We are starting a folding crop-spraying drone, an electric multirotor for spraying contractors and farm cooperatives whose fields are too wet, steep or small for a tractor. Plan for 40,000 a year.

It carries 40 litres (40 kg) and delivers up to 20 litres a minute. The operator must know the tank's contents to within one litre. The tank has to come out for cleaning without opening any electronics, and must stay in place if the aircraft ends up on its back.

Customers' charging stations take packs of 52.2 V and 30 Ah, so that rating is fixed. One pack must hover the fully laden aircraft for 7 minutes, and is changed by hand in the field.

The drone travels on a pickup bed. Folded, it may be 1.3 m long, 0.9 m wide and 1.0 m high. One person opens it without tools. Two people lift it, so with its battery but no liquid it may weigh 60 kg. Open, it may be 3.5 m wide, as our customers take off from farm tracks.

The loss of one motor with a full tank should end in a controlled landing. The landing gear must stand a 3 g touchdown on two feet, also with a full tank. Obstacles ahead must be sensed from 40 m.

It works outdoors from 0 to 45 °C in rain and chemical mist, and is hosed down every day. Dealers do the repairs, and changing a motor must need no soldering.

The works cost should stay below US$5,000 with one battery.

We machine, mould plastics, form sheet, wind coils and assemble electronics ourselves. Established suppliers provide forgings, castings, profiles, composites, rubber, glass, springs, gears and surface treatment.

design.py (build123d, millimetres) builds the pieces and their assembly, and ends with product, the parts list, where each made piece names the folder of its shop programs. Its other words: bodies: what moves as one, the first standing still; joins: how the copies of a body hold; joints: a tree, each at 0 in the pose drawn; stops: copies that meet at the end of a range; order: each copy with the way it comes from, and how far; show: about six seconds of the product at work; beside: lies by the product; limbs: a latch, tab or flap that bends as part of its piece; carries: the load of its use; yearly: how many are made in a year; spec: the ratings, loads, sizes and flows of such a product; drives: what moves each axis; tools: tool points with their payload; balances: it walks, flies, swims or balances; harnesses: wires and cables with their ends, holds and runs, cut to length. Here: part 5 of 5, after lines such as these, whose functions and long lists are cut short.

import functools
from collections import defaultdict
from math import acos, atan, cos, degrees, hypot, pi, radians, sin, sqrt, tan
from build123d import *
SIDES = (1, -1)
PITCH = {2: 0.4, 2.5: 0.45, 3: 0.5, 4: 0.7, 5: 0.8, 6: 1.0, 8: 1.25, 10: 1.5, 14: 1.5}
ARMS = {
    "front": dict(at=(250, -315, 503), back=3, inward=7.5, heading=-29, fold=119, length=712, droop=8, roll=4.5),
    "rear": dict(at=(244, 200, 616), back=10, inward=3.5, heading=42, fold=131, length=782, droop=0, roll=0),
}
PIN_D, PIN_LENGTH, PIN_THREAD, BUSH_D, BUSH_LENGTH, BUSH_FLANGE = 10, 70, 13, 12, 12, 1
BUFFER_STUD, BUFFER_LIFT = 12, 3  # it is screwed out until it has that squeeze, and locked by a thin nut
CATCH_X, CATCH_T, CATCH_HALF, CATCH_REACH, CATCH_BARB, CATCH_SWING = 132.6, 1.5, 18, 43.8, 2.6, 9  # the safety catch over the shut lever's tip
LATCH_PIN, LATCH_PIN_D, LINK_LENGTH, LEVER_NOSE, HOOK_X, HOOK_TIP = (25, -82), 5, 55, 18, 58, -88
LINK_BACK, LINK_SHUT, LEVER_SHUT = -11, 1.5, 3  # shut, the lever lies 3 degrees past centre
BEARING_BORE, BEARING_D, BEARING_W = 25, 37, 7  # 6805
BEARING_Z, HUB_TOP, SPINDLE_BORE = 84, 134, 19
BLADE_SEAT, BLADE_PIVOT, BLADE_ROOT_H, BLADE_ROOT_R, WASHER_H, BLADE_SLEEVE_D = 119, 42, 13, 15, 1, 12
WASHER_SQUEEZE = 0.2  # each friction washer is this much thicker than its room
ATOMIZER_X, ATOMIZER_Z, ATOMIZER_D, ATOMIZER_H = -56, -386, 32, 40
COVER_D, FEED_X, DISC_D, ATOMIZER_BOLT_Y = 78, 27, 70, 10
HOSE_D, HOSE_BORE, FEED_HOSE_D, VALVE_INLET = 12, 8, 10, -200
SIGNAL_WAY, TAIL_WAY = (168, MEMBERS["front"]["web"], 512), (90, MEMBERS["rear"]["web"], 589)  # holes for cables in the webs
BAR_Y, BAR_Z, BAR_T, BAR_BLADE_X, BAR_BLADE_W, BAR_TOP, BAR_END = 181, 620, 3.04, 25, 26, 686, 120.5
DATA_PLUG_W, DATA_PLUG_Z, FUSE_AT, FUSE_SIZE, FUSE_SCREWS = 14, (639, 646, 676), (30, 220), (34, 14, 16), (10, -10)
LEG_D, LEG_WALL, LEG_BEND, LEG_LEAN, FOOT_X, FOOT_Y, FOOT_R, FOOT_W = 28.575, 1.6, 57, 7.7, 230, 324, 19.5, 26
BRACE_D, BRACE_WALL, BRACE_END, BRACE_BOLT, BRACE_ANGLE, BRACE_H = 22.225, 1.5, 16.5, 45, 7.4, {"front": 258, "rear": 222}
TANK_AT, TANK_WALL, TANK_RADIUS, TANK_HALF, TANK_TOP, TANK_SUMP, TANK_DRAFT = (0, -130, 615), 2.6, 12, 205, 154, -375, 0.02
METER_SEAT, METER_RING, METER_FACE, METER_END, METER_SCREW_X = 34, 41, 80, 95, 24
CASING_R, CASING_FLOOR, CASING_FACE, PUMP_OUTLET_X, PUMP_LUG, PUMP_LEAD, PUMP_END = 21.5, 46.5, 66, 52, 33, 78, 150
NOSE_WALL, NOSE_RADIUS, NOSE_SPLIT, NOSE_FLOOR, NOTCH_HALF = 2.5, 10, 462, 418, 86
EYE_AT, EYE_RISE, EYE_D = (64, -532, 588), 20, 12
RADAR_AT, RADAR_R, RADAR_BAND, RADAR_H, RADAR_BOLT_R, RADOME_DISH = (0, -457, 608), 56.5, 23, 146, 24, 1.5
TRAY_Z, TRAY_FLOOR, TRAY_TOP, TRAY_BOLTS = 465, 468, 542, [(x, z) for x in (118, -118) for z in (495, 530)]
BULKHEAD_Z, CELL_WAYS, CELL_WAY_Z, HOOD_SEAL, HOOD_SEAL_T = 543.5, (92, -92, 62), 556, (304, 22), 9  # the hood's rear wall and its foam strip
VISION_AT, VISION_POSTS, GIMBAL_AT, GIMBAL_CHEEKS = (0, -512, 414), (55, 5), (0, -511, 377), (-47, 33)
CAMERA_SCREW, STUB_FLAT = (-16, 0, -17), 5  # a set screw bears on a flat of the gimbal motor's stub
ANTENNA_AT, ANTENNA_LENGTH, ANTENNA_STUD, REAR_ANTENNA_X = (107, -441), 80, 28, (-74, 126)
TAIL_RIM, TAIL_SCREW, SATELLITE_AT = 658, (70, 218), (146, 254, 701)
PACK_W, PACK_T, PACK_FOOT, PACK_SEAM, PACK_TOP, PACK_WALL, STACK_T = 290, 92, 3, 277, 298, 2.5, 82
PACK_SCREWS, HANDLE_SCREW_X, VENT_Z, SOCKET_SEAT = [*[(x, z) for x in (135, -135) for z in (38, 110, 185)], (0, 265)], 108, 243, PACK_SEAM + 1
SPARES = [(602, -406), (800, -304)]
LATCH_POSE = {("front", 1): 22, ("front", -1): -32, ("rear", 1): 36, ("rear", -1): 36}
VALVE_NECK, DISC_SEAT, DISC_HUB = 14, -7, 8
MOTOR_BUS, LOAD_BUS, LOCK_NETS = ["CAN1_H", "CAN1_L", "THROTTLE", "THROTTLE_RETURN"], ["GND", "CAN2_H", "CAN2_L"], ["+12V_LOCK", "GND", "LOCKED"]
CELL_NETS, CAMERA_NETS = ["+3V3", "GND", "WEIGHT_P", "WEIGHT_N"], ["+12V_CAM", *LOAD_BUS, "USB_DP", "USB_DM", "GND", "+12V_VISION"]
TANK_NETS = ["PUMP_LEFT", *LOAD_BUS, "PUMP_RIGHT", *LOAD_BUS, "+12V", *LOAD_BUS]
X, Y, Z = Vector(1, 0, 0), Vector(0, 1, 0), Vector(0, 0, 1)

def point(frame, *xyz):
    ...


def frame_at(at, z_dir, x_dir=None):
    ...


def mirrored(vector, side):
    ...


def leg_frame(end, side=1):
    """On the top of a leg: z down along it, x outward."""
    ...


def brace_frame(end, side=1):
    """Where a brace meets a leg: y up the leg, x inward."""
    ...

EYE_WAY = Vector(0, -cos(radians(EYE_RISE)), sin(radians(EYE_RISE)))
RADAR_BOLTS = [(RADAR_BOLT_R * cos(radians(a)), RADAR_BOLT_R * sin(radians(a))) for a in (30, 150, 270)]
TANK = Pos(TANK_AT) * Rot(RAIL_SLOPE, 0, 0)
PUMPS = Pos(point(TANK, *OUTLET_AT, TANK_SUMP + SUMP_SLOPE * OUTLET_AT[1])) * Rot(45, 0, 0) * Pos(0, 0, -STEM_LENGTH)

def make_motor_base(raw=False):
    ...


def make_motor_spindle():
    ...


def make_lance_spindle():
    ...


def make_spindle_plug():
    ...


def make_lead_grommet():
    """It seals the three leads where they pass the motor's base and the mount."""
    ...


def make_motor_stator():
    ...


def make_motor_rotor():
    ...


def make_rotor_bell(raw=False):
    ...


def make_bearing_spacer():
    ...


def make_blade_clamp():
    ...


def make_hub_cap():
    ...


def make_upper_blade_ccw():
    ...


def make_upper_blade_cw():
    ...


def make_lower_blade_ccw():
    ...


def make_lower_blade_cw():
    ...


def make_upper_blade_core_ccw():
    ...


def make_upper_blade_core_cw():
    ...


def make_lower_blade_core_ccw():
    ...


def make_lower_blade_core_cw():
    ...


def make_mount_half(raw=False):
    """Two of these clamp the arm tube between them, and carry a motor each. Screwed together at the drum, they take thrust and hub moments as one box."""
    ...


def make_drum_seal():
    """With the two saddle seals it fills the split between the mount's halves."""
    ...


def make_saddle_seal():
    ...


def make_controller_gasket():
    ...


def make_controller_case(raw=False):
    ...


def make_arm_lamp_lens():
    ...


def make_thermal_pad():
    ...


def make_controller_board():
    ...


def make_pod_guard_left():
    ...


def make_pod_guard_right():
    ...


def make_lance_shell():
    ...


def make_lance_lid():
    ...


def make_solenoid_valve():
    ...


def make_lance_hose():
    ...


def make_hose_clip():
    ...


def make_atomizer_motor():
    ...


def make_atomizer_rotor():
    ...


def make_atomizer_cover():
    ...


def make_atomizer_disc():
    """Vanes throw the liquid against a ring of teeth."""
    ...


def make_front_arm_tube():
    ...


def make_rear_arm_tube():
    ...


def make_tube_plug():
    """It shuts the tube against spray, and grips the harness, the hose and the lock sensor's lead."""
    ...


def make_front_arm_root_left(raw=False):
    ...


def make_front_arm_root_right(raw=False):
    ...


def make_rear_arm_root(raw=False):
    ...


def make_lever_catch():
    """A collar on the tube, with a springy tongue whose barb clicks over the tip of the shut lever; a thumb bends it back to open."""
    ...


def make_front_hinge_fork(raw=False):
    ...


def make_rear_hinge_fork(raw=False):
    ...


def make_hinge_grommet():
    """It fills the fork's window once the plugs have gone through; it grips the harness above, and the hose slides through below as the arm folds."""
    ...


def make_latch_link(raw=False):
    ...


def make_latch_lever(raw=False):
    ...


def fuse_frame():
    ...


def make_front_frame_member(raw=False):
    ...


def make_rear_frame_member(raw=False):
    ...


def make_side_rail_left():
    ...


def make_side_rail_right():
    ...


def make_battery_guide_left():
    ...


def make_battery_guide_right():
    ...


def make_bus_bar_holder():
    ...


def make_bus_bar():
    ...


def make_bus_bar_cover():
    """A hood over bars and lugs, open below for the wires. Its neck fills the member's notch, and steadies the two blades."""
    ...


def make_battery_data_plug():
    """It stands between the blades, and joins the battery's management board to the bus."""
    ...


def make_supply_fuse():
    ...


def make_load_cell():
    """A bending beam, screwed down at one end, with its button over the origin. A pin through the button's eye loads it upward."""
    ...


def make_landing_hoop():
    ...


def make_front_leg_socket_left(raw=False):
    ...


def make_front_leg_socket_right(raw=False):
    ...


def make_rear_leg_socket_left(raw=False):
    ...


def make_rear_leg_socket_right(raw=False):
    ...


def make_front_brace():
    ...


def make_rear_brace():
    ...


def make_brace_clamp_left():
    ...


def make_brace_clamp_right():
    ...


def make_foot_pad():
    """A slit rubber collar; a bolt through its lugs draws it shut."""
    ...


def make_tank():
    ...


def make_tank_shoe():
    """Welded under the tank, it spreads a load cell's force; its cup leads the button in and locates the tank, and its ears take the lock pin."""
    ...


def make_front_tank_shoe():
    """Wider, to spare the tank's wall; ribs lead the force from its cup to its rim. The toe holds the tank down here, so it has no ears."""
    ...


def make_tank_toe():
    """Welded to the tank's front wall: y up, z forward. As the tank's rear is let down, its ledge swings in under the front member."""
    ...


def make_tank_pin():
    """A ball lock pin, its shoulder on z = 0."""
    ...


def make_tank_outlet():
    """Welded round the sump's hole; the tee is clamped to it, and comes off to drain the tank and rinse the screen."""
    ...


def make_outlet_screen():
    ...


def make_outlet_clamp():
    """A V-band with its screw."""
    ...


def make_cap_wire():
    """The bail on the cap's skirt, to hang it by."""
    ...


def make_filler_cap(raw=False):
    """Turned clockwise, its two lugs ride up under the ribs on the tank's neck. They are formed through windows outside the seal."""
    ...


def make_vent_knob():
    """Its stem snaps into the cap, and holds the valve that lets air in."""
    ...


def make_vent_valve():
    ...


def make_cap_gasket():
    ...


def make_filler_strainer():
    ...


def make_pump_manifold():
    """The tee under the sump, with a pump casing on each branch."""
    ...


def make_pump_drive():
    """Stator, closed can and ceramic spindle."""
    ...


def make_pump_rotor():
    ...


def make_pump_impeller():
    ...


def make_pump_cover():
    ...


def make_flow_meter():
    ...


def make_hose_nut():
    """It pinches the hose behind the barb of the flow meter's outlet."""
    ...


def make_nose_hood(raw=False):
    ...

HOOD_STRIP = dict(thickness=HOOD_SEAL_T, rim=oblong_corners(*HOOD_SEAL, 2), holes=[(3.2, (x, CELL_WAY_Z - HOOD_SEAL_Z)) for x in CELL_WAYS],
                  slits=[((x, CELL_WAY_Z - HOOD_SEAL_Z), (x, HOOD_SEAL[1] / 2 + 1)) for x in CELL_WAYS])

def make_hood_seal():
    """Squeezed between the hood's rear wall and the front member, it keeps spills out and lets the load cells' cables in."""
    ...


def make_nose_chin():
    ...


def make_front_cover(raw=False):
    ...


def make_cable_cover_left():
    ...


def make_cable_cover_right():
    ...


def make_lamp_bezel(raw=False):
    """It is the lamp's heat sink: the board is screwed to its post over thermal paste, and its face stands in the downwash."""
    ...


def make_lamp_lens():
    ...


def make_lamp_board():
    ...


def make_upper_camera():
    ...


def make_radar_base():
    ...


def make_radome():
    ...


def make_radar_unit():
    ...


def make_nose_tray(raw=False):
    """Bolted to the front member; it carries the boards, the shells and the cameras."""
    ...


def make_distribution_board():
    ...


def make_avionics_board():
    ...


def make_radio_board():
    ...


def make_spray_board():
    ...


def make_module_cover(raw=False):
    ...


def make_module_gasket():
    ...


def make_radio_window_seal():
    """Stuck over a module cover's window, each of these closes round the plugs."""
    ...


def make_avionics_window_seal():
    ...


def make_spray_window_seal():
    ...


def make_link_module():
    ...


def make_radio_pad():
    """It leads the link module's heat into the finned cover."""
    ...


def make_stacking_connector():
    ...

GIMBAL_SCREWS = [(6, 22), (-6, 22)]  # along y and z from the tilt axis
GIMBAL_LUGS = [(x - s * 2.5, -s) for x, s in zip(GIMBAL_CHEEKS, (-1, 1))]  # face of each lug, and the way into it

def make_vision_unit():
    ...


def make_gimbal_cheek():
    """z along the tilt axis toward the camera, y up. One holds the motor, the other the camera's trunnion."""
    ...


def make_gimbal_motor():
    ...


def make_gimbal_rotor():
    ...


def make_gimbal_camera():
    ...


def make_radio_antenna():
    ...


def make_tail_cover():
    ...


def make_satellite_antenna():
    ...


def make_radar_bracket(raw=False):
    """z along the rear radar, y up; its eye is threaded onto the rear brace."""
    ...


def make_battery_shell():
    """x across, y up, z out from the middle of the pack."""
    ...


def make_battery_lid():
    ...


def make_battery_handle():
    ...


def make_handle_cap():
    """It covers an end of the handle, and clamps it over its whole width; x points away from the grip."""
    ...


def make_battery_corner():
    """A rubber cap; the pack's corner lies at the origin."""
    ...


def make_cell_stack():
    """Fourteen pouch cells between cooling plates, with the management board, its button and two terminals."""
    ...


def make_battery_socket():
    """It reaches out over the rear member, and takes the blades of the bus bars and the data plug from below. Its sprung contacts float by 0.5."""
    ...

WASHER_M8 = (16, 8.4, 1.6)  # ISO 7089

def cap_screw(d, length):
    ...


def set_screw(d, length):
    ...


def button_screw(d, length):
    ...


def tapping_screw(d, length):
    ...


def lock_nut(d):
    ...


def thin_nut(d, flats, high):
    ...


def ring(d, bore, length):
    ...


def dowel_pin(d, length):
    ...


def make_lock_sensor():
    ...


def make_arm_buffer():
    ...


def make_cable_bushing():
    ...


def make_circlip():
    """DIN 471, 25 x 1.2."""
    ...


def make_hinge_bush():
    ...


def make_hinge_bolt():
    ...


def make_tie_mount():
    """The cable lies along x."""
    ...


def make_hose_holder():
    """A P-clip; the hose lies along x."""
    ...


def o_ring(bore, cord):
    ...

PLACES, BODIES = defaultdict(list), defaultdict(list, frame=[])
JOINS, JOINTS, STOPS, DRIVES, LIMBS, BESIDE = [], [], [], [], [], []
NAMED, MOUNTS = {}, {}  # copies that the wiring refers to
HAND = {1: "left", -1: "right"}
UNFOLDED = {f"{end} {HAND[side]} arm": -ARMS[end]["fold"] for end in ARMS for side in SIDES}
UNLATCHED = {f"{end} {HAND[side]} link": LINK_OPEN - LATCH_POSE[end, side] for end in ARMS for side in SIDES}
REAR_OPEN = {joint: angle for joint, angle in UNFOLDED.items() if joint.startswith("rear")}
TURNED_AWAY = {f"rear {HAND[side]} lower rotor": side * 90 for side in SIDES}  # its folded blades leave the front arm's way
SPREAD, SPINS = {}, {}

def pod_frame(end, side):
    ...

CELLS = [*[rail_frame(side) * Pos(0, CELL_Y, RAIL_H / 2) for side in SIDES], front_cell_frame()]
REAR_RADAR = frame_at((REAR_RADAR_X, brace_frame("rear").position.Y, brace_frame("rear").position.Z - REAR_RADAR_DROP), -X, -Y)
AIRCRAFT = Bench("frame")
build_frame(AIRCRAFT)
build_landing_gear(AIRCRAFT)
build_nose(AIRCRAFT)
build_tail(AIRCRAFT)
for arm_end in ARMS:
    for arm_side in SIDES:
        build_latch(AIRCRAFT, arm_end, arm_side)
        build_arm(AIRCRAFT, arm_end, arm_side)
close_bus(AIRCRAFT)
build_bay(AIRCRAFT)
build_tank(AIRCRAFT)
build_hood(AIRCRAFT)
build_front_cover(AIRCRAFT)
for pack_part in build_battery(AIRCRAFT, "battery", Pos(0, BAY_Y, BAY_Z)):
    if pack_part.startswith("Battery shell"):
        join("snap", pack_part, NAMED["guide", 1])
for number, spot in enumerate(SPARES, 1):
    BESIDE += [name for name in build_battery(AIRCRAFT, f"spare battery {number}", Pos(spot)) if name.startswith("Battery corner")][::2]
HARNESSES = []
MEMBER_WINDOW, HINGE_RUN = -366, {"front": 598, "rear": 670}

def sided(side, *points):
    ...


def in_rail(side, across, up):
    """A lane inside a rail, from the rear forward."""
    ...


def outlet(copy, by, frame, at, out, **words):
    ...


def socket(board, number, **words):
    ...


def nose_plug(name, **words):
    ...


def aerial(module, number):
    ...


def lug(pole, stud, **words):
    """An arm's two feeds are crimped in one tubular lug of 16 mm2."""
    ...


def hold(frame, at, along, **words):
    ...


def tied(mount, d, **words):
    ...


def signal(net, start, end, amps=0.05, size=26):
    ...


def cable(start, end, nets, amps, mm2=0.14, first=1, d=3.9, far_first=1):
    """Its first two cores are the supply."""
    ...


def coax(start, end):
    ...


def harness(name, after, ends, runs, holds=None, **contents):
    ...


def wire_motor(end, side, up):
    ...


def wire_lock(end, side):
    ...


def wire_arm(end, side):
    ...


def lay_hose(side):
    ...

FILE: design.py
def wire_tail(side):
    """Rear antenna, satellite antenna and, on the left, the rear radar: up the leg, into the member and forward in the rail."""
    k, leg, brace_at = SIDES.index(side), leg_frame("rear", side), brace_frame("rear").position
    ends = {"radio": aerial("Radio", 4 - k), "receiver": aerial("Avionics", 1 + k),
            "antenna": outlet(NAMED["rear antennas"][1 - k], "lead", Pos(), (REAR_ANTENNA_X[1 - k], brace_at.Y, brace_at.Z - BRACE_D / 2 + ANTENNA_STUD), Z),
            "satellite": outlet(NAMED["satellite"][k], "SMA", Pos(mirrored(SATELLITE_AT, side)), (0, 0, -10), -Z)}
    d = 5 if side > 0 else 1.4
    holds = {"knee": hold(leg, (-(LEG_D + d) / 2, 0, 240), Z, tie=NAMED[HAND[side] + " hoop"]), "hip": hold(leg, (-(LEG_D + d) / 2, 0, 85), Z, tie=NAMED[HAND[side] + " hoop"]),
             "back": tied(("web", side), 1.4), "web": hold(Pos(), mirrored(TAIL_WAY, side) - Y * 6, Y), "nose": hold(Pos(), (side * 22 - 8, MEMBER_WINDOW + 8, 528), Y)}
    runs = [["knee", 155, "hip", 160, *sided(side, (102, 262, 560)), "web", (729, 716)[k], *sided(side, (108, 208, 596), (158, 202, 609)), *in_rail(side, -4, 5),
             *sided(side, (150, -298, 512), (70, -322, 520)), "nose", (95, 70)[k], "radio"],
            ["satellite", 86, *sided(side, (112, 248, 660)), "back", 54, "web"], ["nose", 60, "receiver"]]
    cables = [coax("radio", "antenna"), coax("receiver", "satellite")]
    if side > 0:
        ends.update(board=nose_plug("rear radar"), radar=outlet(NAMED["rear radar"], "JST GH 4", REAR_RADAR, (0, 0, 3), -Z))
        runs += [["antenna", 100, "knee"], ["radar", 210, [135, 325, 190], [160, 322, 260], "knee"], ["nose", 160, [8, -400, 532], [14, -455, 525], "board"]]
        cables.append(cable("board", "radar", ["+12V_REAR", *LOAD_BUS], 0.85))
    else:
        holds["brace"] = hold(Pos(), (-135, brace_at.Y, brace_at.Z + (BRACE_D + d) / 2), X, tie=NAMED["rear brace"])
        runs.append(["antenna", 74, "brace", 98, "knee"])
    harness(HAND[side] + " tail", "@tail cover", ends, runs, holds, cables=cables)


def wire_body():
    fuse = {s: outlet(NAMED["fuse"], "lead", fuse_frame(), (s * FUSE_SIZE[0] / 2, 0, FUSE_SIZE[2] / 2), X * s) for s in SIDES}
    harness("fuse lead", "@tray", {"bar": lug(1, 2), "fuse": fuse[-1]}, [["bar", 115, [45, 200, 596], [5, 204, 590], "fuse"]],
            wires=[["VBAT", "bar.1", "fuse.1", "AWG14 silicone red", 12]])
    runs = [["fuse", 41, "floor"], ["GND", 188, [-10, 216, 594], [40, 220, 590], "floor"],
            {"via": ["floor", 770, [135, 208, 586], [160, 200, 592], *in_rail(1, -5, -3), [150, -296, 506], [72, -335, 506], [68, -372, 512], [95, -388, 528], "board"],
             "cover": "braid"}]
    harness("nose supply", "@tray", {"board": nose_plug("supply"), "fuse": fuse[1], "GND": lug(-1, 2)}, runs, {"floor": tied("supply", 6)},
            wires=[["VBAT", "fuse.1", "board.2", "AWG14 silicone red", 12], ["GND", "GND.1", "board.1", "AWG14 silicone black", 12]])
    ends = {"board": nose_plug("battery"), "plug": outlet(NAMED["data plug"], "lead", Pos(), (0, BAR_Y, DATA_PLUG_Z[0] + 4), Y)}
    run = ["plug", 120, [-20, 200, 643], [-55, 192, 645], "roof", 940, [-144, 185, 635], [-150, 196, 615], [-162, 186, 606], *in_rail(-1, -5, -3), [-150, -296, 506], [-66, -335, 506], [-60, -372, 512], [20, -450, 540], "board"]
    harness("battery data", "@bus bar cover", ends, [run], {"roof": tied("roof", 3)}, cables=[cable("board", "plug", LOAD_BUS, 0.05, 0.09, d=3)])
    for k, (name, number) in enumerate((("left", 3), ("right", 1), ("front", 2))):
        ends = {"board": socket("Spray board-1", number, keyed="interchangeable"), "cell": outlet(NAMED["cell", k], "lead", CELLS[k], (0, -60, 3), -Y)}
        holds = {"seal": hold(PLACES["Hood seal"][0], (*HOOD_STRIP["holes"][k][1], HOOD_SEAL_T / 2), Z, by=NAMED["hood seal"])}
        if name == "front":
            run = ["cell", 85, [84, -328, 557]]
        else:
            holds["rail"] = tied(("rail", SIDES[k]), 3)
            run = ["cell", 162, "rail", 170, *sided(SIDES[k], (150, -300, 557))]
        harness(name + " load cell", NAMED["hood seal"], ends, [[*run, "seal", (90, 195, 85)[k], "board"]], holds, cables=[cable("board", "cell", CELL_NETS, 0.01, 0.09, d=3)])

def wire_tank():
    """With this plug and the two hose nuts undone and its two lock pins drawn, the tank tilts and lifts out with its pumps."""
    def cables(start, *far):
        return [cable(start, end, TANK_NETS[4 * k:4 * k + 4], amps, mm2, 4 * k + 1, d, 4 * k + 1 if end == "plug" else 1)
                for k, (end, (amps, mm2, d)) in enumerate(zip(far, ((2.9, 0.34, 4.6), (2.9, 0.34, 4.6), (0.1, 0.14, 3.9))))]

    pair = frame_at((143, -218, 440), (0, 8, -3))
    ends = {"board": socket("Spray board-1", 4), "plug": outlet("Tank-1", "push-pull 12", pair, (0, 0, 0), -Z, mates="Tank.plug")}
    harness("spray lead", "@tank", ends, [{"via": ["board", 160, [68, -372, 524], [75, -335, 500], "cable", 59, "plug"], "cover": "braid"}],
            {"cable": tied("tank cable", 9.4)}, cables=cables("board", *["plug"] * 3))
    ends = {"plug": outlet("Tank-1", "push-pull 12", pair, (0, 0, 0), Z, mates="Spray lead.plug"), "meter": outlet(NAMED["flow meter"], "lead", PUMPS, (0, 66, 14), Z),
            **{HAND[s]: outlet(NAMED[HAND[s] + " pump"], "lead", PUMPS, (s * PUMP_LEAD, 22.5, 0), Y) for s in SIDES}}
    runs = [{"via": ["plug", 58, "side", 215, [130, -10, 358], "back"], "cover": "braid"}, ["back", 105, [20, 10, 335], "meter"],
            ["back", 165, [30, 15, 335], [76, 36, 295], "left"], ["back", 225, [-40, 10, 340], [-76, 36, 295], "right"]]
    harness("tank", "@tank", ends, runs, {name: tied("tank " + name, 9.4) for name in ("side", "back")}, cables=cables("plug", "left", "right", "meter"))


def wire_nose():
    harness("front radar", "@hood", {"board": nose_plug("front radar"), "radar": outlet(NAMED["front radar"], "JST GH 4", Pos(RADAR_AT), (0, 0, 3), -Z)}, [["board", 140, "radar"]],
            cables=[cable("board", "radar", ["+12V_FRONT", *LOAD_BUS], 0.85)])

    def port(pins, x, up):
        return outlet("Vision unit-1", f"JST GH {pins}", Pos(VISION_AT), (x, 0, up * 11), Z * up, row=list(X), keyed="label and length", fitted_in_place=up < 0)

    harness("vision", "@cameras", {"board": nose_plug("cameras"), "unit": port(len(CAMERA_NETS), 0, 1)}, [{"via": ["board", 95, [0, -500, 496], "unit"], "cover": "twisted"}],
            wires=[signal(net, f"board.{pin}", f"unit.{pin}", {"+12V_CAM": 0.4, "+12V_VISION": 0.7, "GND": 0.55}.get(net, 0.05)) for pin, net in enumerate(CAMERA_NETS, 1)])
    ends = {"board": nose_plug("gimbal", fitted_in_place=True), "motor": outlet("Gimbal motor-1", "lead", Pos(GIMBAL_AT), (GIMBAL_CHEEKS[0] + 2.5, 0, 0), -X)}
    harness("gimbal motor", "@cameras", ends, [{"via": ["motor", 185, [-62, -494, 395], [-50, -492, 432], [-32, -507, 466], [-26, -500, 496], "board"], "cover": "twisted"}],
            wires=[signal(net, f"board.{pin}", f"motor.{pin}", 0.4 if pin < 3 else 0.05, 28) for pin, net in enumerate(CAMERA_NETS[:4], 1)])
    ends = {"unit": port(4, 62, -1), "camera": outlet("Gimbal camera-1", "lead", Pos(GIMBAL_AT), (GIMBAL_CHEEKS[1], 0, 0), X)}
    harness("gimbal camera", "Gimbal cheek-2", ends, [{"via": ["camera", 45, "unit"], "cover": "twisted"}],
            wires=[[net, f"unit.{pin}", f"camera.{pin}", "AWG30 PTFE black", 0.4 if pin < 3 else 0.01] for pin, net in enumerate(("+5V_CAM", "GND", "DATA_P", "DATA_N"), 1)])
    for k, s in enumerate(SIDES):
        ends = {"unit": port(4, s * 22, 1), "eye": outlet(NAMED["eye", s], "lead", Pos(mirrored(EYE_AT, s)), EYE_WAY * -12, -EYE_WAY)}
        harness(HAND[s] + " upper camera", "@hood", ends, [["eye", 180, *sided(s, (55, -500, 555), (26, -510, 480)), "unit"]],
                cables=[{"kind": "USB cable", "d": 2.5, "from": "unit", "to": "eye", "amps": 0.2}])
        ends = {"radio": aerial("Radio", 2 - k), "antenna": outlet(NAMED["front antennas"][k], "lead", Pos(), (s * ANTENNA_AT[0], ANTENNA_AT[1], NOSE_FLOOR + ANTENNA_STUD), Z)}
        harness(HAND[s] + " front antenna", "@chin", ends, [["antenna", (320, 160)[k], *sided(s, (129, -441, 466), (112, -432, 515)), [-83 + 14 * s, -408, 526],
                                                             "radio"]], cables=[coax("radio", "antenna")])
        harness(HAND[s] + " lamp", "@hood", {"board": nose_plug(HAND[s] + " lamp"), "lamp": socket(NAMED["lamp", s], 1)}, [["board", 150, *sided(s, (112, -500, 535)), "lamp"]],
                wires=[signal(net, f"board.{pin}", f"lamp.{pin}", 0.3) for pin, net in enumerate(("+12V_LAMP", "GND", "LAMPS_ON"), 1)])


for arm_side in SIDES:
    for arm_end in ARMS:
        wire_arm(arm_end, arm_side)
        wire_lock(arm_end, arm_side)
        for motor_level in SIDES:
            wire_motor(arm_end, arm_side, motor_level)
    lay_hose(arm_side)
    wire_tail(arm_side)
wire_body()
wire_tank()
wire_nose()


def copies(piece, shape):
    return [place * shape for place in PLACES[piece]]


if __name__ == "__main__":
    assembly = Compound(children=[
        *copies("Front frame member", make_front_frame_member()),  # Front frame member
        *copies("Rear frame member", make_rear_frame_member()),  # Rear frame member
        *copies("Side rail left", make_side_rail_left()),  # Side rail left
        *copies("Side rail right", make_side_rail_right()),  # Side rail right
        *copies("Front hinge fork", make_front_hinge_fork()),  # Front hinge fork
        *copies("Rear hinge fork", make_rear_hinge_fork()),  # Rear hinge fork
        *copies("Front leg socket left", make_front_leg_socket_left()),  # Front leg socket left
        *copies("Front leg socket right", make_front_leg_socket_right()),  # Front leg socket right
        *copies("Rear leg socket left", make_rear_leg_socket_left()),  # Rear leg socket left
        *copies("Rear leg socket right", make_rear_leg_socket_right()),  # Rear leg socket right
        *copies("Landing hoop", make_landing_hoop()),  # Landing hoop
        *copies("Front brace", make_front_brace()),  # Front brace
        *copies("Rear brace", make_rear_brace()),  # Rear brace
        *copies("Brace clamp left", make_brace_clamp_left()),  # Brace clamp left
        *copies("Brace clamp right", make_brace_clamp_right()),  # Brace clamp right
        *copies("Foot pad", make_foot_pad()),  # Foot pad
        *copies("Bus bar holder", make_bus_bar_holder()),  # Bus bar holder
        *copies("Bus bar", make_bus_bar()),  # Bus bar
        *copies("Bus bar cover", make_bus_bar_cover()),  # Bus bar cover
        *copies("Battery guide left", make_battery_guide_left()),  # Battery guide left
        *copies("Battery guide right", make_battery_guide_right()),  # Battery guide right
        *copies("Latch link", make_latch_link()),  # Latch link
        *copies("Latch lever", make_latch_lever()),  # Latch lever
        *copies("Lever catch", make_lever_catch()),  # Lever catch
        *copies("Front arm root left", make_front_arm_root_left()),  # Front arm root left
        *copies("Front arm root right", make_front_arm_root_right()),  # Front arm root right
        *copies("Rear arm root", make_rear_arm_root()),  # Rear arm root
        *copies("Hinge grommet", make_hinge_grommet()),  # Hinge grommet
        *copies("Tube plug", make_tube_plug()),  # Tube plug
        *copies("Mount half", make_mount_half()),  # Mount half
        *copies("Drum seal", make_drum_seal()),  # Drum seal
        *copies("Saddle seal", make_saddle_seal()),  # Saddle seal
        *copies("Controller case", make_controller_case()),  # Controller case
        *copies("Controller gasket", make_controller_gasket()),  # Controller gasket
        *copies("Thermal pad", make_thermal_pad()),  # Thermal pad
        *copies("Controller board", make_controller_board()),  # Controller board
        *copies("Arm lamp lens", make_arm_lamp_lens()),  # Arm lamp lens
        *copies("Pod guard left", make_pod_guard_left()),  # Pod guard left
        *copies("Pod guard right", make_pod_guard_right()),  # Pod guard right
        *copies("Motor base", make_motor_base()),  # Motor base
        *copies("Lead grommet", make_lead_grommet()),  # Lead grommet
        *copies("Motor spindle", make_motor_spindle()),  # Motor spindle
        *copies("Lance spindle", make_lance_spindle()),  # Lance spindle
        *copies("Rotor bell", make_rotor_bell()),  # Rotor bell
        *copies("Bearing spacer", make_bearing_spacer()),  # Bearing spacer
        *copies("Blade clamp", make_blade_clamp()),  # Blade clamp
        *copies("Hub cap", make_hub_cap()),  # Hub cap
        *copies("Upper blade core CCW", make_upper_blade_core_ccw()),  # Upper blade core CCW
        *copies("Upper blade core CW", make_upper_blade_core_cw()),  # Upper blade core CW
        *copies("Lower blade core CCW", make_lower_blade_core_ccw()),  # Lower blade core CCW
        *copies("Lower blade core CW", make_lower_blade_core_cw()),  # Lower blade core CW
        *copies("Upper blade CCW", make_upper_blade_ccw()),  # Upper blade CCW
        *copies("Upper blade CW", make_upper_blade_cw()),  # Upper blade CW
        *copies("Lower blade CCW", make_lower_blade_ccw()),  # Lower blade CCW
        *copies("Lower blade CW", make_lower_blade_cw()),  # Lower blade CW
        *copies("Lance shell", make_lance_shell()),  # Lance shell
        *copies("Lance lid", make_lance_lid()),  # Lance lid
        *copies("Atomizer cover", make_atomizer_cover()),  # Atomizer cover
        *copies("Atomizer disc", make_atomizer_disc()),  # Atomizer disc
        *copies("Tank", make_tank()),  # Tank
        *copies("Tank shoe", make_tank_shoe()),  # Tank shoe
        *copies("Front tank shoe", make_front_tank_shoe()),  # Front tank shoe
        *copies("Tank toe", make_tank_toe()),  # Tank toe
        *copies("Tank outlet", make_tank_outlet()),  # Tank outlet
        *copies("Filler cap", make_filler_cap()),  # Filler cap
        *copies("Cap wire", make_cap_wire()),  # Cap wire
        *copies("Vent knob", make_vent_knob()),  # Vent knob
        *copies("Cap gasket", make_cap_gasket()),  # Cap gasket
        *copies("Pump manifold", make_pump_manifold()),  # Pump manifold
        *copies("Pump impeller", make_pump_impeller()),  # Pump impeller
        *copies("Pump cover", make_pump_cover()),  # Pump cover
        *copies("Nose tray", make_nose_tray()),  # Nose tray
        *copies("Distribution board", make_distribution_board()),  # Distribution board
        *copies("Avionics board", make_avionics_board()),  # Avionics board
        *copies("Radio board", make_radio_board()),  # Radio board
        *copies("Spray board", make_spray_board()),  # Spray board
        *copies("Module cover", make_module_cover()),  # Module cover
        *copies("Module gasket", make_module_gasket()),  # Module gasket
        *copies("Radio window seal", make_radio_window_seal()),  # Radio window seal
        *copies("Avionics window seal", make_avionics_window_seal()),  # Avionics window seal
        *copies("Spray window seal", make_spray_window_seal()),  # Spray window seal
        *copies("Radio pad", make_radio_pad()),  # Radio pad
        *copies("Gimbal cheek", make_gimbal_cheek()),  # Gimbal cheek
        *copies("Nose chin", make_nose_chin()),  # Nose chin
        *copies("Nose hood", make_nose_hood()),  # Nose hood
        *copies("Hood seal", make_hood_seal()),  # Hood seal
        *copies("Front cover", make_front_cover()),  # Front cover
        *copies("Cable cover left", make_cable_cover_left()),  # Cable cover left
        *copies("Cable cover right", make_cable_cover_right()),  # Cable cover right
        *copies("Lamp bezel", make_lamp_bezel()),  # Lamp bezel
        *copies("Lamp board", make_lamp_board()),  # Lamp board
        *copies("Radar base", make_radar_base()),  # Radar base
        *copies("Radome", make_radome()),  # Radome
        *copies("Radar bracket", make_radar_bracket()),  # Radar bracket
        *copies("Tail cover", make_tail_cover()),  # Tail cover
        *copies("Battery shell", make_battery_shell()),  # Battery shell
        *copies("Battery lid", make_battery_lid()),  # Battery lid
        *copies("Battery handle", make_battery_handle()),  # Battery handle
        *copies("Handle cap", make_handle_cap()),  # Handle cap
        *copies("Battery corner", make_battery_corner()),  # Battery corner
        *copies("Front arm tube", make_front_arm_tube()),  # Front arm tube
        *copies("Rear arm tube", make_rear_arm_tube()),  # Rear arm tube
        *copies("Motor stator", make_motor_stator()),  # Motor stator
        *copies("Motor rotor", make_motor_rotor()),  # Motor rotor
        *copies("Bearing outer ring", ring(BEARING_D, 28.9, BEARING_W)),  # Bearing outer ring
        *copies("Bearing inner ring", ring(28.8, BEARING_BORE, BEARING_W)),  # Bearing inner ring
        *copies("Circlip", make_circlip()),  # Circlip
        *copies("Spindle plug", make_spindle_plug()),  # Spindle plug
        *copies("Blade sleeve", ring(BLADE_SLEEVE_D, 8.2, HUB_TOP - BLADE_SEAT)),  # Blade sleeve
        *copies("Blade washer", ring(28, BLADE_SLEEVE_D + 0.2, WASHER_H + WASHER_SQUEEZE)),  # Blade washer
        *copies("Hinge bush", make_hinge_bush()),  # Hinge bush
        *copies("Hinge bolt", make_hinge_bolt()),  # Hinge bolt
        *copies("Link pin", dowel_pin(LATCH_PIN_D, PIN_LENGTH)),  # Link pin
        *copies("Lever pin", dowel_pin(LATCH_PIN_D, 30)),  # Lever pin
        *copies("Arm buffer", make_arm_buffer()),  # Arm buffer
        *copies("Lock sensor", make_lock_sensor()),  # Lock sensor
        *copies("Cable bushing", make_cable_bushing()),  # Cable bushing
        *copies("Washer M8", ring(*WASHER_M8)),  # Washer M8
        *copies("Vent valve", make_vent_valve()),  # Vent valve
        *copies("Solenoid valve", make_solenoid_valve()),  # Solenoid valve
        *copies("Lance hose", make_lance_hose()),  # Lance hose
        *copies("Hose clip", make_hose_clip()),  # Hose clip
        *copies("Hose holder", make_hose_holder()),  # Hose holder
        *copies("Tie mount", make_tie_mount()),  # Tie mount
        *copies("Weld-on tie mount", make_tie_mount()),  # Weld-on tie mount
        *copies("Atomizer motor", make_atomizer_motor()),  # Atomizer motor
        *copies("Atomizer rotor", make_atomizer_rotor()),  # Atomizer rotor
        *copies("Pump drive", make_pump_drive()),  # Pump drive
        *copies("Pump rotor", make_pump_rotor()),  # Pump rotor
        *copies("Outlet seal", o_ring(12.5, 2)),  # Outlet seal
        *copies("Pump seal", o_ring(40, 2)),  # Pump seal
        *copies("Flow meter", make_flow_meter()),  # Flow meter
        *copies("Outlet screen", make_outlet_screen()),  # Outlet screen
        *copies("Outlet clamp", make_outlet_clamp()),  # Outlet clamp
        *copies("Hose nut", make_hose_nut()),  # Hose nut
        *copies("Filler strainer", make_filler_strainer()),  # Filler strainer
        *copies("Load cell", make_load_cell()),  # Load cell
        *copies("Tank lock pin", make_tank_pin()),  # Tank lock pin
        *copies("Radar unit", make_radar_unit()),  # Radar unit
        *copies("Vision unit", make_vision_unit()),  # Vision unit
        *copies("Upper camera", make_upper_camera()),  # Upper camera
        *copies("Gimbal motor", make_gimbal_motor()),  # Gimbal motor
        *copies("Gimbal rotor", make_gimbal_rotor()),  # Gimbal rotor
        *copies("Gimbal camera", make_gimbal_camera()),  # Gimbal camera
        *copies("Set screw M3x12, thread lock", set_screw(3, 12)),  # Set screw M3x12, thread lock
        *copies("Lamp lens", make_lamp_lens()),  # Lamp lens
        *copies("Radio antenna", make_radio_antenna()),  # Radio antenna
        *copies("Satellite antenna", make_satellite_antenna()),  # Satellite antenna
        *copies("Stacking connector", make_stacking_connector()),  # Stacking connector
        *copies("Link module", make_link_module()),  # Link module
        *copies("Cell stack", make_cell_stack()),  # Cell stack
        *copies("Battery socket", make_battery_socket()),  # Battery socket
        *copies("Battery data plug", make_battery_data_plug()),  # Battery data plug
        *copies("Supply fuse", make_supply_fuse()),  # Supply fuse
        *copies("Thin nut M10, thread lock", thin_nut(10, 16, 5)),  # Thin nut M10, thread lock
        *copies("Thin nut M6, thread lock", thin_nut(6, 10, 3)),  # Thin nut M6, thread lock
        *copies("Thin nut M4, thread lock", thin_nut(4, 7, 2.2)),  # Thin nut M4, thread lock
        *copies("Lock nut M4", lock_nut(4)),  # Lock nut M4
        *copies("Lock nut M5", lock_nut(5)),  # Lock nut M5
        *copies("Lock nut M8", lock_nut(8)),  # Lock nut M8
        *copies("Blade bolt, thread lock", button_screw(8, 30)),  # Blade bolt, thread lock
        *copies("Screw M5x14, nylon patch", button_screw(5, 14)),  # Screw M5x14, nylon patch
        *copies("Handle screw, nylon patch", button_screw(5, 20)),  # Handle screw, nylon patch
        *copies("Battery screw, nylon patch", button_screw(3, 8)),  # Battery screw, nylon patch
        *copies("Terminal screw", button_screw(5, 12)),  # Terminal screw
        *copies("Screw M6x20, thread lock", cap_screw(6, 20)),  # Screw M6x20, thread lock
        *copies("Screw M6x10, thread lock", button_screw(6, 10)),  # Screw M6x10, thread lock
        *copies("Screw M2.5x6, nylon patch", button_screw(2.5, 6)),  # Screw M2.5x6, nylon patch
        *copies("Screw M3x8, nylon patch", button_screw(3, 8)),  # Screw M3x8, nylon patch
        *copies("Screw M3x12, nylon patch", button_screw(3, 12)),  # Screw M3x12, nylon patch
        *copies("Screw M3x25, nylon patch", cap_screw(3, 25)),  # Screw M3x25, nylon patch
        *copies("Screw M4x8, nylon patch", button_screw(4, 8)),  # Screw M4x8, nylon patch
        *copies("Screw M4x14", button_screw(4, 14)),  # Screw M4x14
        *copies("Screw M4x18", button_screw(4, 18)),  # Screw M4x18
        *copies("Screw M4x35, nylon patch", button_screw(4, 35)),  # Screw M4x35, nylon patch
        *copies("Screw M4x40", button_screw(4, 40)),  # Screw M4x40
        *copies("Screw M5x12, thread lock", cap_screw(5, 12)),  # Screw M5x12, thread lock
        *copies("Screw M5x14, thread lock", button_screw(5, 14)),  # Screw M5x14, thread lock
        *copies("Screw M5x45", button_screw(5, 45)),  # Screw M5x45
        *copies("Screw M5x65", cap_screw(5, 65)),  # Screw M5x65
        *copies("Screw M5x70", cap_screw(5, 70)),  # Screw M5x70
        *copies("Tapping screw 2.9x13", tapping_screw(2.9, 13)),  # Tapping screw 2.9x13
        *copies("Tapping screw 3.5x9.5", tapping_screw(3.5, 9.5)),  # Tapping screw 3.5x9.5
        *copies("Tapping screw 3.5x13", tapping_screw(3.5, 13)),  # Tapping screw 3.5x13
        *copies("Tapping screw 3.5x16", tapping_screw(3.5, 16)),  # Tapping screw 3.5x16
        *copies("Tapping screw 3.5x19", tapping_screw(3.5, 19)),  # Tapping screw 3.5x19
    ])


def made(folder, material, finish, **words):
    return {"folder": folder, "material": material, "finish": finish, **words}


def unit(name, material, finish, grams, **words):
    return {"bought": name, "material": material, "finish": finish, "grams": grams, **words}


def steel(name):
    return {"bought": name, "finish": "stainless steel"}


def thread(d, start, along, length, male=False):
    return {"male": male, "d": d, "pitch": PITCH[d], "from": list(Vector(start)), "to": list(Vector(start) + along * length)}


BLACK, GREY = "#232426 paint", "#9a9da0 plastic"
MAIN_MOTOR = "frameless brushless outrunner motor 10033, 48 KV, 52 V, 4000 W, 15 N m, sensorless"
ATOMIZER_MOTOR = "sealed brushless motor 32 x 40 with driver and two locating holes, 52 V, 100 W, 12000 rpm"
PUMP_DRIVE = "magnetic pump drive, brushless motor with driver, can and ceramic spindle, 52 V, 150 W"
GIMBAL_MOTOR = "gimbal motor 2206 with driver and magnetic encoder, 12 V"
STACK_THREADS = [*[thread(3, (x, s * STACK_T / 2, z), -Y * s, 7) for x, z in PACK_SCREWS for s in SIDES],
                 *[thread(5, (s * HANDLE_SCREW_X, 0, PACK_TOP - PACK_WALL), -Z, 12) for s in SIDES], *[thread(5, (s * BAR_BLADE_X, 10, SOCKET_SEAT), -Z, 10) for s in SIDES]]
VISION_THREADS = [*[thread(3, (s * VISION_POSTS[0], VISION_POSTS[1], TRAY_Z - VISION_AT[2]), -Z, 8) for s in SIDES],
                  *[thread(2.5, Vector(GIMBAL_AT) - Vector(VISION_AT) + Vector(x, *at), X * inward, 6) for x, inward in GIMBAL_LUGS for at in GIMBAL_SCREWS]]


def latches(link, lever, catch=0):
    return {f"{end} {HAND[side]} {part}": angle for (end, side), pose in LATCH_POSE.items() for part, angle in (("link", link - pose), ("lever", lever), ("catch", catch))}


product = {
    "name": "Folding coaxial crop spraying drone (multirotor aircraft)",
    "yearly": 40000,
    # "foam" is EPP in the guards and closed-cell EPDM in the gaskets; the buffers are polyurethane
    "pieces": {
        "Front frame member": made("front_frame_member", "aluminium A380", BLACK),
        "Rear frame member": made("rear_frame_member", "aluminium A380", BLACK),
        "Side rail left": made("side_rail_left", "aluminium 6061-T6", BLACK),
        "Side rail right": made("side_rail_right", "aluminium 6061-T6", BLACK),
        "Front hinge fork": made("front_hinge_fork", "aluminium A380", BLACK),
        "Rear hinge fork": made("rear_hinge_fork", "aluminium A380", BLACK),
        "Front leg socket left": made("front_leg_socket_left", "aluminium A380", BLACK),
        "Front leg socket right": made("front_leg_socket_right", "aluminium A380", BLACK),
        "Rear leg socket left": made("rear_leg_socket_left", "aluminium A380", BLACK),
        "Rear leg socket right": made("rear_leg_socket_right", "aluminium A380", BLACK),
        "Landing hoop": made("landing_hoop", "aluminium 6061-T6", BLACK),
        "Front brace": made("front_brace", "aluminium 6061-T6", BLACK),
        "Rear brace": made("rear_brace", "aluminium 6061-T6", BLACK),
        "Brace clamp left": made("brace_clamp_left", "PA6-GF30", "#2a2b2d plastic"),
        "Brace clamp right": made("brace_clamp_right", "PA6-GF30", "#2a2b2d plastic"),
        "Foot pad": made("foot_pad", "rubber EPDM", "black rubber"),
        "Bus bar holder": made("bus_bar_holder", "PA6-GF30 V0", "#2a2b2d plastic"),
        "Bus bar": made("bus_bar", "copper", "tin"),
        "Bus bar cover": made("bus_bar_cover", "PA6-GF30 V0", "#2a2b2d plastic"),
        "Battery guide left": made("battery_guide_left", "PA6-GF30", "#2a2b2d plastic"),
        "Battery guide right": made("battery_guide_right", "PA6-GF30", "#2a2b2d plastic"),
        "Latch link": made("latch_link", "aluminium A380", BLACK),
        "Latch lever": made("latch_lever", "aluminium A380", BLACK),
        "Lever catch": made("lever_catch", "PA6", "#2a2b2d plastic"),
        "Front arm root left": made("front_arm_root_left", "aluminium A380", BLACK),
        "Front arm root right": made("front_arm_root_right", "aluminium A380", BLACK),
        "Rear arm root": made("rear_arm_root", "aluminium A380", BLACK),
        "Hinge grommet": made("hinge_grommet", "rubber EPDM", "black rubber"),
        "Tube plug": made("tube_plug", "rubber EPDM", "black rubber"),
        "Mount half": made("mount_half", "aluminium A380", BLACK),
        "Drum seal": made("drum_seal", "foam", "black rubber"),
        "Saddle seal": made("saddle_seal", "foam", "black rubber"),
        "Controller case": made("controller_case", "aluminium A380", BLACK),
        "Controller gasket": made("controller_gasket", "rubber EPDM", "black rubber"),
        "Thermal pad": made("thermal_pad", "silicone", "grey rubber"),
        "Controller board": made("controller_board", "FR4", "green plastic"),
        "Arm lamp lens": made("arm_lamp_lens", "PC", "clear"),
        "Pod guard left": made("pod_guard_left", "foam", "#3a3937 plastic"),
        "Pod guard right": made("pod_guard_right", "foam", "#3a3937 plastic"),
        "Motor base": made("motor_base", "aluminium A380", BLACK),
        "Lead grommet": made("lead_grommet", "rubber EPDM", "black rubber"),
        "Motor spindle": made("motor_spindle", "aluminium 7075-T6", "aluminium"),
        "Lance spindle": made("lance_spindle", "aluminium 7075-T6", "aluminium"),
        "Rotor bell": made("rotor_bell", "aluminium A380", BLACK),
        "Bearing spacer": made("bearing_spacer", "aluminium 6061-T6", "aluminium"),
        "Blade clamp": made("blade_clamp", "aluminium A380", BLACK),
        "Hub cap": made("hub_cap", "rubber EPDM", "black rubber"),
        "Upper blade core CCW": made("upper_blade_core_ccw", "PA6-GF30", "#e4e2de plastic"),
        "Upper blade core CW": made("upper_blade_core_cw", "PA6-GF30", "#e4e2de plastic"),
        "Lower blade core CCW": made("lower_blade_core_ccw", "PA6-GF30", "#e4e2de plastic"),
        "Lower blade core CW": made("lower_blade_core_cw", "PA6-GF30", "#e4e2de plastic"),
        "Upper blade CCW": made("upper_blade_ccw", "PA6-GF30", "#e4e2de plastic"),
        "Upper blade CW": made("upper_blade_cw", "PA6-GF30", "#e4e2de plastic"),
        "Lower blade CCW": made("lower_blade_ccw", "PA6-GF30", "#e4e2de plastic"),
        "Lower blade CW": made("lower_blade_cw", "PA6-GF30", "#e4e2de plastic"),
        "Lance shell": made("lance_shell", "PA6-GF30", "#2a2b2d plastic"),
        "Lance lid": made("lance_lid", "PA6-GF30", "#2a2b2d plastic"),
        "Atomizer cover": made("atomizer_cover", "PP-GF30", "#2a2b2d plastic"),
        "Atomizer disc": made("atomizer_disc", "PP-GF30", "#2a2b2d plastic"),
        "Tank": made("tank", "HDPE", "#e6e4e0 plastic"),
        "Tank shoe": made("tank_shoe", "HDPE", "#e6e4e0 plastic"),
        "Front tank shoe": made("front_tank_shoe", "HDPE", "#e6e4e0 plastic"),
        "Tank toe": made("tank_toe", "HDPE", "#e6e4e0 plastic"),
        "Tank outlet": made("tank_outlet", "HDPE", "#e6e4e0 plastic"),
        "Filler cap": made("filler_cap", "PP", "#45474a plastic"),
        "Cap wire": made("cap_wire", "stainless steel 304", "stainless steel"),
        "Vent knob": made("vent_knob", "PP", "#45474a plastic"),
        "Cap gasket": made("cap_gasket", "foam", "black rubber"),
        "Pump manifold": made("pump_manifold", "PP-GF30", "#2a2b2d plastic"),
        "Pump impeller": made("pump_impeller", "PP-GF30", "#2a2b2d plastic"),
        "Pump cover": made("pump_cover", "PA6-GF30", "#2a2b2d plastic"),
        "Nose tray": made("nose_tray", "aluminium A380", BLACK),
        "Distribution board": made("distribution_board", "FR4", "green plastic"),
        "Avionics board": made("avionics_board", "FR4", "green plastic"),
        "Radio board": made("radio_board", "FR4", "green plastic"),
        "Spray board": made("spray_board", "FR4", "green plastic"),
        "Module cover": made("module_cover", "aluminium A380", BLACK),
        "Module gasket": made("module_gasket", "foam", "black rubber"),
        "Radio window seal": made("radio_window_seal", "rubber EPDM", "black rubber"),
        "Avionics window seal": made("avionics_window_seal", "rubber EPDM", "black rubber"),
        "Spray window seal": made("spray_window_seal", "rubber EPDM", "black rubber"),
        "Radio pad": made("radio_pad", "silicone", "grey rubber"),
        "Gimbal cheek": made("gimbal_cheek", "PA6-GF30", "#45474a plastic"),
        "Nose chin": made("nose_chin", "ASA", GREY),
        "Nose hood": made("nose_hood", "ASA", GREY),
        "Hood seal": made("hood_seal", "foam", "black rubber"),
        "Front cover": made("front_cover", "ASA", GREY),
        "Cable cover left": made("cable_cover_left", "ASA", "#45474a plastic"),
        "Cable cover right": made("cable_cover_right", "ASA", "#45474a plastic"),
        "Lamp bezel": made("lamp_bezel", "aluminium A380", "#45474a paint"),
        "Lamp board": made("lamp_board", "FR4", "green plastic"),
        "Radar base": made("radar_base", "ASA", "#45474a plastic"),
        "Radome": made("radome", "ASA", "#85898c plastic"),
        "Radar bracket": made("radar_bracket", "PA6-GF30", "#2a2b2d plastic"),
        "Tail cover": made("tail_cover", "ASA", "#b4b8bc plastic"),
        "Battery shell": made("battery_shell", "PC-ABS V0", "#45474a plastic"),
        "Battery lid": made("battery_lid", "PC-ABS V0", "#45474a plastic"),
        "Battery handle": made("battery_handle", "PA6", "#45474a plastic"),
        "Handle cap": made("handle_cap", "PA6-GF30", "#45474a plastic"),
        "Battery corner": made("battery_corner", "rubber EPDM", "#3a3b3d rubber"),
        "Front arm tube": unit("carbon fibre tube 50 x 46 x 578, cut and drilled", "carbon fibre", "#26272a plastic", 270),
        "Rear arm tube": unit("carbon fibre tube 50 x 46 x 648, cut and drilled", "carbon fibre", "#26272a plastic", 303),
        "Motor stator": unit(MAIN_MOTOR, "steel", "copper", 820),
        "Motor rotor": unit(MAIN_MOTOR, "steel", "#3c3d40 paint", 310),
        "Bearing outer ring": {"bought": "BEARING 6805"},
        "Bearing inner ring": {"bought": "BEARING 6805"},
        "Circlip": unit("shaft circlip DIN 471 25 x 1.2, groove 23.9 x 1.3", "spring steel", "blackened spring steel", 1.8, flexible=True),
        "Spindle plug": unit("rubber bung for a 19 bore, EPDM", "rubber EPDM", "black rubber", 3),
        "Blade sleeve": unit("spacer sleeve 12 x 8.2 x 15, stainless", "stainless steel 304", "stainless steel", 7),
        "Blade washer": unit("PTFE-faced rubber friction washer 12.2 x 28 x 1.2", "rubber EPDM", "white plastic", 0.9),
        "Hinge bush": unit("flanged composite bush 10 x 12 x 12, flange 18", "steel, lined with bronze and PTFE", "tin", 4),
        "Hinge bolt": unit("low head shoulder screw 10 x 70, M8, 12.9, zinc flake", "alloy steel 42CrMo4", "zinc flake steel", 52, threads=[thread(8, (0, 0, -PIN_LENGTH), -Z, PIN_THREAD, True)]),
        "Link pin": unit("dowel pin ISO 8734 5 m6 x 70, stainless", "stainless steel 420", "stainless steel", 10.7),
        "Lever pin": unit("dowel pin ISO 8734 5 m6 x 30, stainless", "stainless steel 420", "stainless steel", 4.6),
        "Arm buffer": unit("polyurethane rubber buffer 13 x 5, 90 Shore A, M4 stud", "rubber", "black rubber", 2, threads=[thread(4, (0, 0, 0), -Z, BUFFER_STUD, True)]),
        "Lock sensor": unit("inductive proximity switch 4 x 15, range 1.5, NPN, 10 to 30 V, IP67", "stainless steel 304", "stainless steel", 2),
        "Cable bushing": unit("nylon snap bushing 19 x 16, 3 mm panel", "PA6", "black plastic", 0.9, flexible=True),
        "Washer M8": steel("ISO7089 M8"),
        "Vent valve": unit("duckbill valve, bore 5.6, flange 12.8, FKM", "rubber FKM", "black rubber", 0.9),
        "Solenoid valve": unit("solenoid valve 12 V 3 W, bore 5.5, FKM seat, hose barbs 8, two-pin socket", "PP", "#2a2b2d plastic", 60),
        "Lance hose": unit("silicone hose 12 x 8 x 105", "silicone", "#dfe6e8 plastic", 8, tube=HOSE_D),
        "Hose clip": unit("one-ear hose clip 12, stainless", "stainless steel 304", "stainless steel", 1, flexible=True),
        "Hose holder": unit("nylon P-clip 10", "PA6", "black plastic", 1),
        "Tie mount": unit("adhesive cable tie mount 13 x 13", "PA6", "black plastic", 0.4),
        "Weld-on tie mount": unit("weld-on cable tie mount 13 x 13", "HDPE", "white plastic", 0.3),
        "Atomizer motor": unit(ATOMIZER_MOTOR, "aluminium", BLACK, 85, threads=[thread(3, (0, s * ATOMIZER_BOLT_Y, 0), Z, 7) for s in SIDES]),
        "Atomizer rotor": unit(ATOMIZER_MOTOR, "stainless steel 316", "stainless steel", 13, threads=[thread(5, (0, 0, DISC_SEAT - DISC_HUB), -Z, 8, True)]),

        "Pump drive": unit(PUMP_DRIVE, "PP-GF30", BLACK, 260),
        "Pump rotor": unit(PUMP_DRIVE, "PP-GF30", "grey plastic", 45),
        "Outlet seal": {"bought": "ORING 12.5x2", "material": "rubber FKM"},
        "Pump seal": {"bought": "ORING 40x2", "material": "rubber FKM"},
        "Flow meter": unit("two-channel electromagnetic flow meter 12 V, 0.25 to 12 l/min", "PP", "#2a2b2d plastic", 170,
                           threads=[thread(14, (s * PUMP_OUTLET_X, METER_FACE, 0), Y, 8, male=True) for s in SIDES]),
        "Outlet screen": unit("screen gasket for ISO 2852 flange 50.5, FKM, stainless mesh 40", "rubber FKM", "black rubber", 6),
        "Outlet clamp": unit("V-band screw clip for ISO 2852 flange 50.5, stainless", "stainless steel 304", "stainless steel", 30, flexible=True),
        "Hose nut": unit("hose nut M14 x 1.5 for a 10 hose, PP", "PP", "#2a2b2d plastic", 2, threads=[thread(14, (0, 0, METER_FACE + 1), Z, 8)]),
        "Filler strainer": unit("basket strainer 104 x 70, stainless mesh 50", "stainless steel 316", "stainless steel", 40),
        "Load cell": unit("beam load cell 50 kg, tension and compression, button with cross hole, 3.3 to 10 V", "aluminium", "aluminium", 45),
        "Tank lock pin": unit("ball lock pin 6 x 30, round handle, stainless, 16 kN double shear", "stainless steel 304", "black plastic", 14.6),
        "Radar unit": unit("phased array radar 24 GHz, 12 V 10 W, 1 to 50 m", "aluminium", "aluminium", 420, threads=[thread(3, (*at, 3), Z, 9) for at in RADAR_BOLTS]),
        "Vision unit": unit("stereo camera with video processor and three ports, 12 V 8 W, 74 base", "aluminium", "#3c3d40 paint", 130, threads=VISION_THREADS),
        "Upper camera": unit("fisheye camera 5 V 1 W, 12 across", "aluminium", BLACK, 6),
        "Gimbal motor": unit(GIMBAL_MOTOR, "aluminium", BLACK, 20, threads=[thread(2.5, (s * 9, 0, 2.5), Z, 5.5) for s in SIDES]),
        "Gimbal rotor": unit(GIMBAL_MOTOR, "aluminium", "#55585a paint", 14),
        "Gimbal camera": unit("FPV camera 1080p, 5 V 2 W", "aluminium", "#3c3d40 paint", 45, threads=[thread(3, CAMERA_SCREW, Z, 11)]),
        "Set screw M3x12, thread lock": steel("ISO4026 M3x12"),
        "Lamp lens": unit("LED collimator lens 17", "acrylic", "clear", 1),
        "Radio antenna": unit("dipole antenna 2.4 and 5.8 GHz, M6 stud", "TPU", "#2a2b2d plastic", 14, threads=[thread(6, (0, 0, 28), -Z, 28, True)]),
        "Satellite antenna": unit("active RTK GNSS helix antenna, 3 to 5 V, M10 stud", "ASA", "#b4b8bc plastic", 35, threads=[thread(10, (0, 0, 0), -Z, 10, True)]),
        "Stacking connector": unit("board stacking connector 2 x 12, 2.54 pitch, 8 high, 3 A", "PA6", "black plastic", 2),
        "Link module": unit("OFDM video and control link module, 2.4 and 5.8 GHz, 30 dBm, 2T4R, 20 Mbit/s, USB and UART, 12 V 7 W", "aluminium", "aluminium", 9),
        "Cell stack": unit("lithium battery cell stack 14S, 52.2 V, 30 Ah, with protection board, switch, fuse and thermistors", "aluminium", "aluminium", 10900, threads=STACK_THREADS),
        "Battery socket": unit("floating two-pole blade socket 26 x 3 with 3 signal contacts, 80 V, 430 A, 700 A for 30 s", "PA6-GF30 V0", "#2a2b2d plastic", 240),
        "Battery data plug": unit("blind-mate signal plug, 3 gilt contacts, potted lead, 60 V, 2 A", "PA6-GF30 V0", "#2a2b2d plastic", 8),
        "Supply fuse": unit("sealed fuse holder with AWG14 leads and blade fuse 25 A, 80 V", "PA6-GF30 V0", "#2a2b2d plastic", 12),
        "Thin nut M10, thread lock": steel("ISO4035 M10"),
        "Thin nut M6, thread lock": steel("ISO4035 M6"),
        "Thin nut M4, thread lock": steel("ISO4035 M4"),
        "Lock nut M4": steel("ISO10511 M4"),
        "Lock nut M5": steel("ISO7040 M5"),
        "Lock nut M8": steel("ISO7040 M8"),
        "Blade bolt, thread lock": {"bought": "ISO7380 M8x30", "finish": "black zinc steel"},
        "Screw M5x14, nylon patch": steel("ISO7380 M5x14"),
        "Handle screw, nylon patch": {"bought": "ISO7380 M5x20", "finish": "black zinc steel"},
        "Battery screw, nylon patch": {"bought": "ISO7380 M3x8", "finish": "black zinc steel"},
        "Terminal screw": steel("ISO7380 M5x12"),
        "Screw M6x20, thread lock": {"bought": "ISO4762 M6x20", "finish": "black zinc steel"},
        "Screw M6x10, thread lock": {"bought": "ISO7380 M6x10", "finish": "black zinc steel"},
        "Screw M2.5x6, nylon patch": steel("ISO7380 M2.5x6"),
        "Screw M3x8, nylon patch": steel("ISO7380 M3x8"),
        "Screw M3x12, nylon patch": steel("ISO7380 M3x12"),
        "Screw M3x25, nylon patch": steel("ISO4762 M3x25"),
        "Screw M4x8, nylon patch": steel("ISO7380 M4x8"),
        "Screw M4x14": steel("ISO7380 M4x14"),
        "Screw M4x18": steel("ISO7380 M4x18"),
        "Screw M4x35, nylon patch": steel("ISO7380 M4x35"),
        "Screw M4x40": steel("ISO7380 M4x40"),
        "Screw M5x12, thread lock": steel("ISO4762 M5x12"),
        "Screw M5x14, thread lock": steel("ISO7380 M5x14"),
        "Screw M5x45": steel("ISO7380 M5x45"),
        "Screw M5x65": steel("ISO4762 M5x65"),
        "Screw M5x70": steel("ISO4762 M5x70"),
        "Tapping screw 2.9x13": steel("TAPPING 2.9x13"),
        "Tapping screw 3.5x9.5": steel("TAPPING 3.5x9.5"),
        "Tapping screw 3.5x13": steel("TAPPING 3.5x13"),
        "Tapping screw 3.5x16": steel("TAPPING 3.5x16"),
        "Tapping screw 3.5x19": steel("TAPPING 3.5x19"),
    },
    "bodies": dict(BODIES),
    "joins": JOINS,
    "joints": JOINTS,
    "stops": STOPS,
    "drives": DRIVES,
    "limbs": LIMBS,
    "harnesses": HARNESSES,
    "order": AIRCRAFT.steps,
    "beside": BESIDE,
    "balances": True,
    "tools": [{"on": "Tank-1", "at": list(point(TANK, 0, 0, TANK_TOP - 1)), "payload_kg": 40}],  # the payload is the liquid in the tank
    "carries": [{"on": ["Tank-1"], "newtons": 400}],
    "show": [{"move": UNLATCHED, "seconds": 0.4},
             {"move": REAR_OPEN, "seconds": 1},
             {"move": TURNED_AWAY, "seconds": 0.3},
             {"move": UNFOLDED, "seconds": 1},
             {"move": latches(-16, -40), "seconds": 0.3},
             {"move": latches(LINK_SHUT, LEVER_SHUT, CATCH_SWING), "seconds": 0.3},
             {"move": latches(LINK_SHUT, LEVER_SHUT), "seconds": 0.1},
             {"move": SPREAD, "seconds": 0.8},
             {"move": {**{rotor: 720 * hand for rotor, hand in SPINS.items()}, "camera tilt": 70,
                       **{joint: 1440 for side in HAND.values() for joint in (f"{side} pump", f"rear {side} atomizer")}}, "seconds": 3, "steady": True}],
    # 52 kg with its battery, and 12.1 kg for each spare. It hovers about 7 minutes with a full tank.
    "spec": {"grams": 52000 + len(SPARES) * 12100, "volts": 52.2, "watts": 11500, "run_hours": 0.12, "use": "outdoor, wet", "rpm": 2500, "celsius": [0, 45],
             "flows": [{"of": "water", "bar": 1, "in": list(point(pod_frame("rear", side), 0, 0, VALVE_INLET - 2)),
                        "out": list(point(pod_frame("rear", side), ATOMIZER_X + FEED_X, 0, ATOMIZER_Z)), "bore": 5} for side in SIDES]},
}
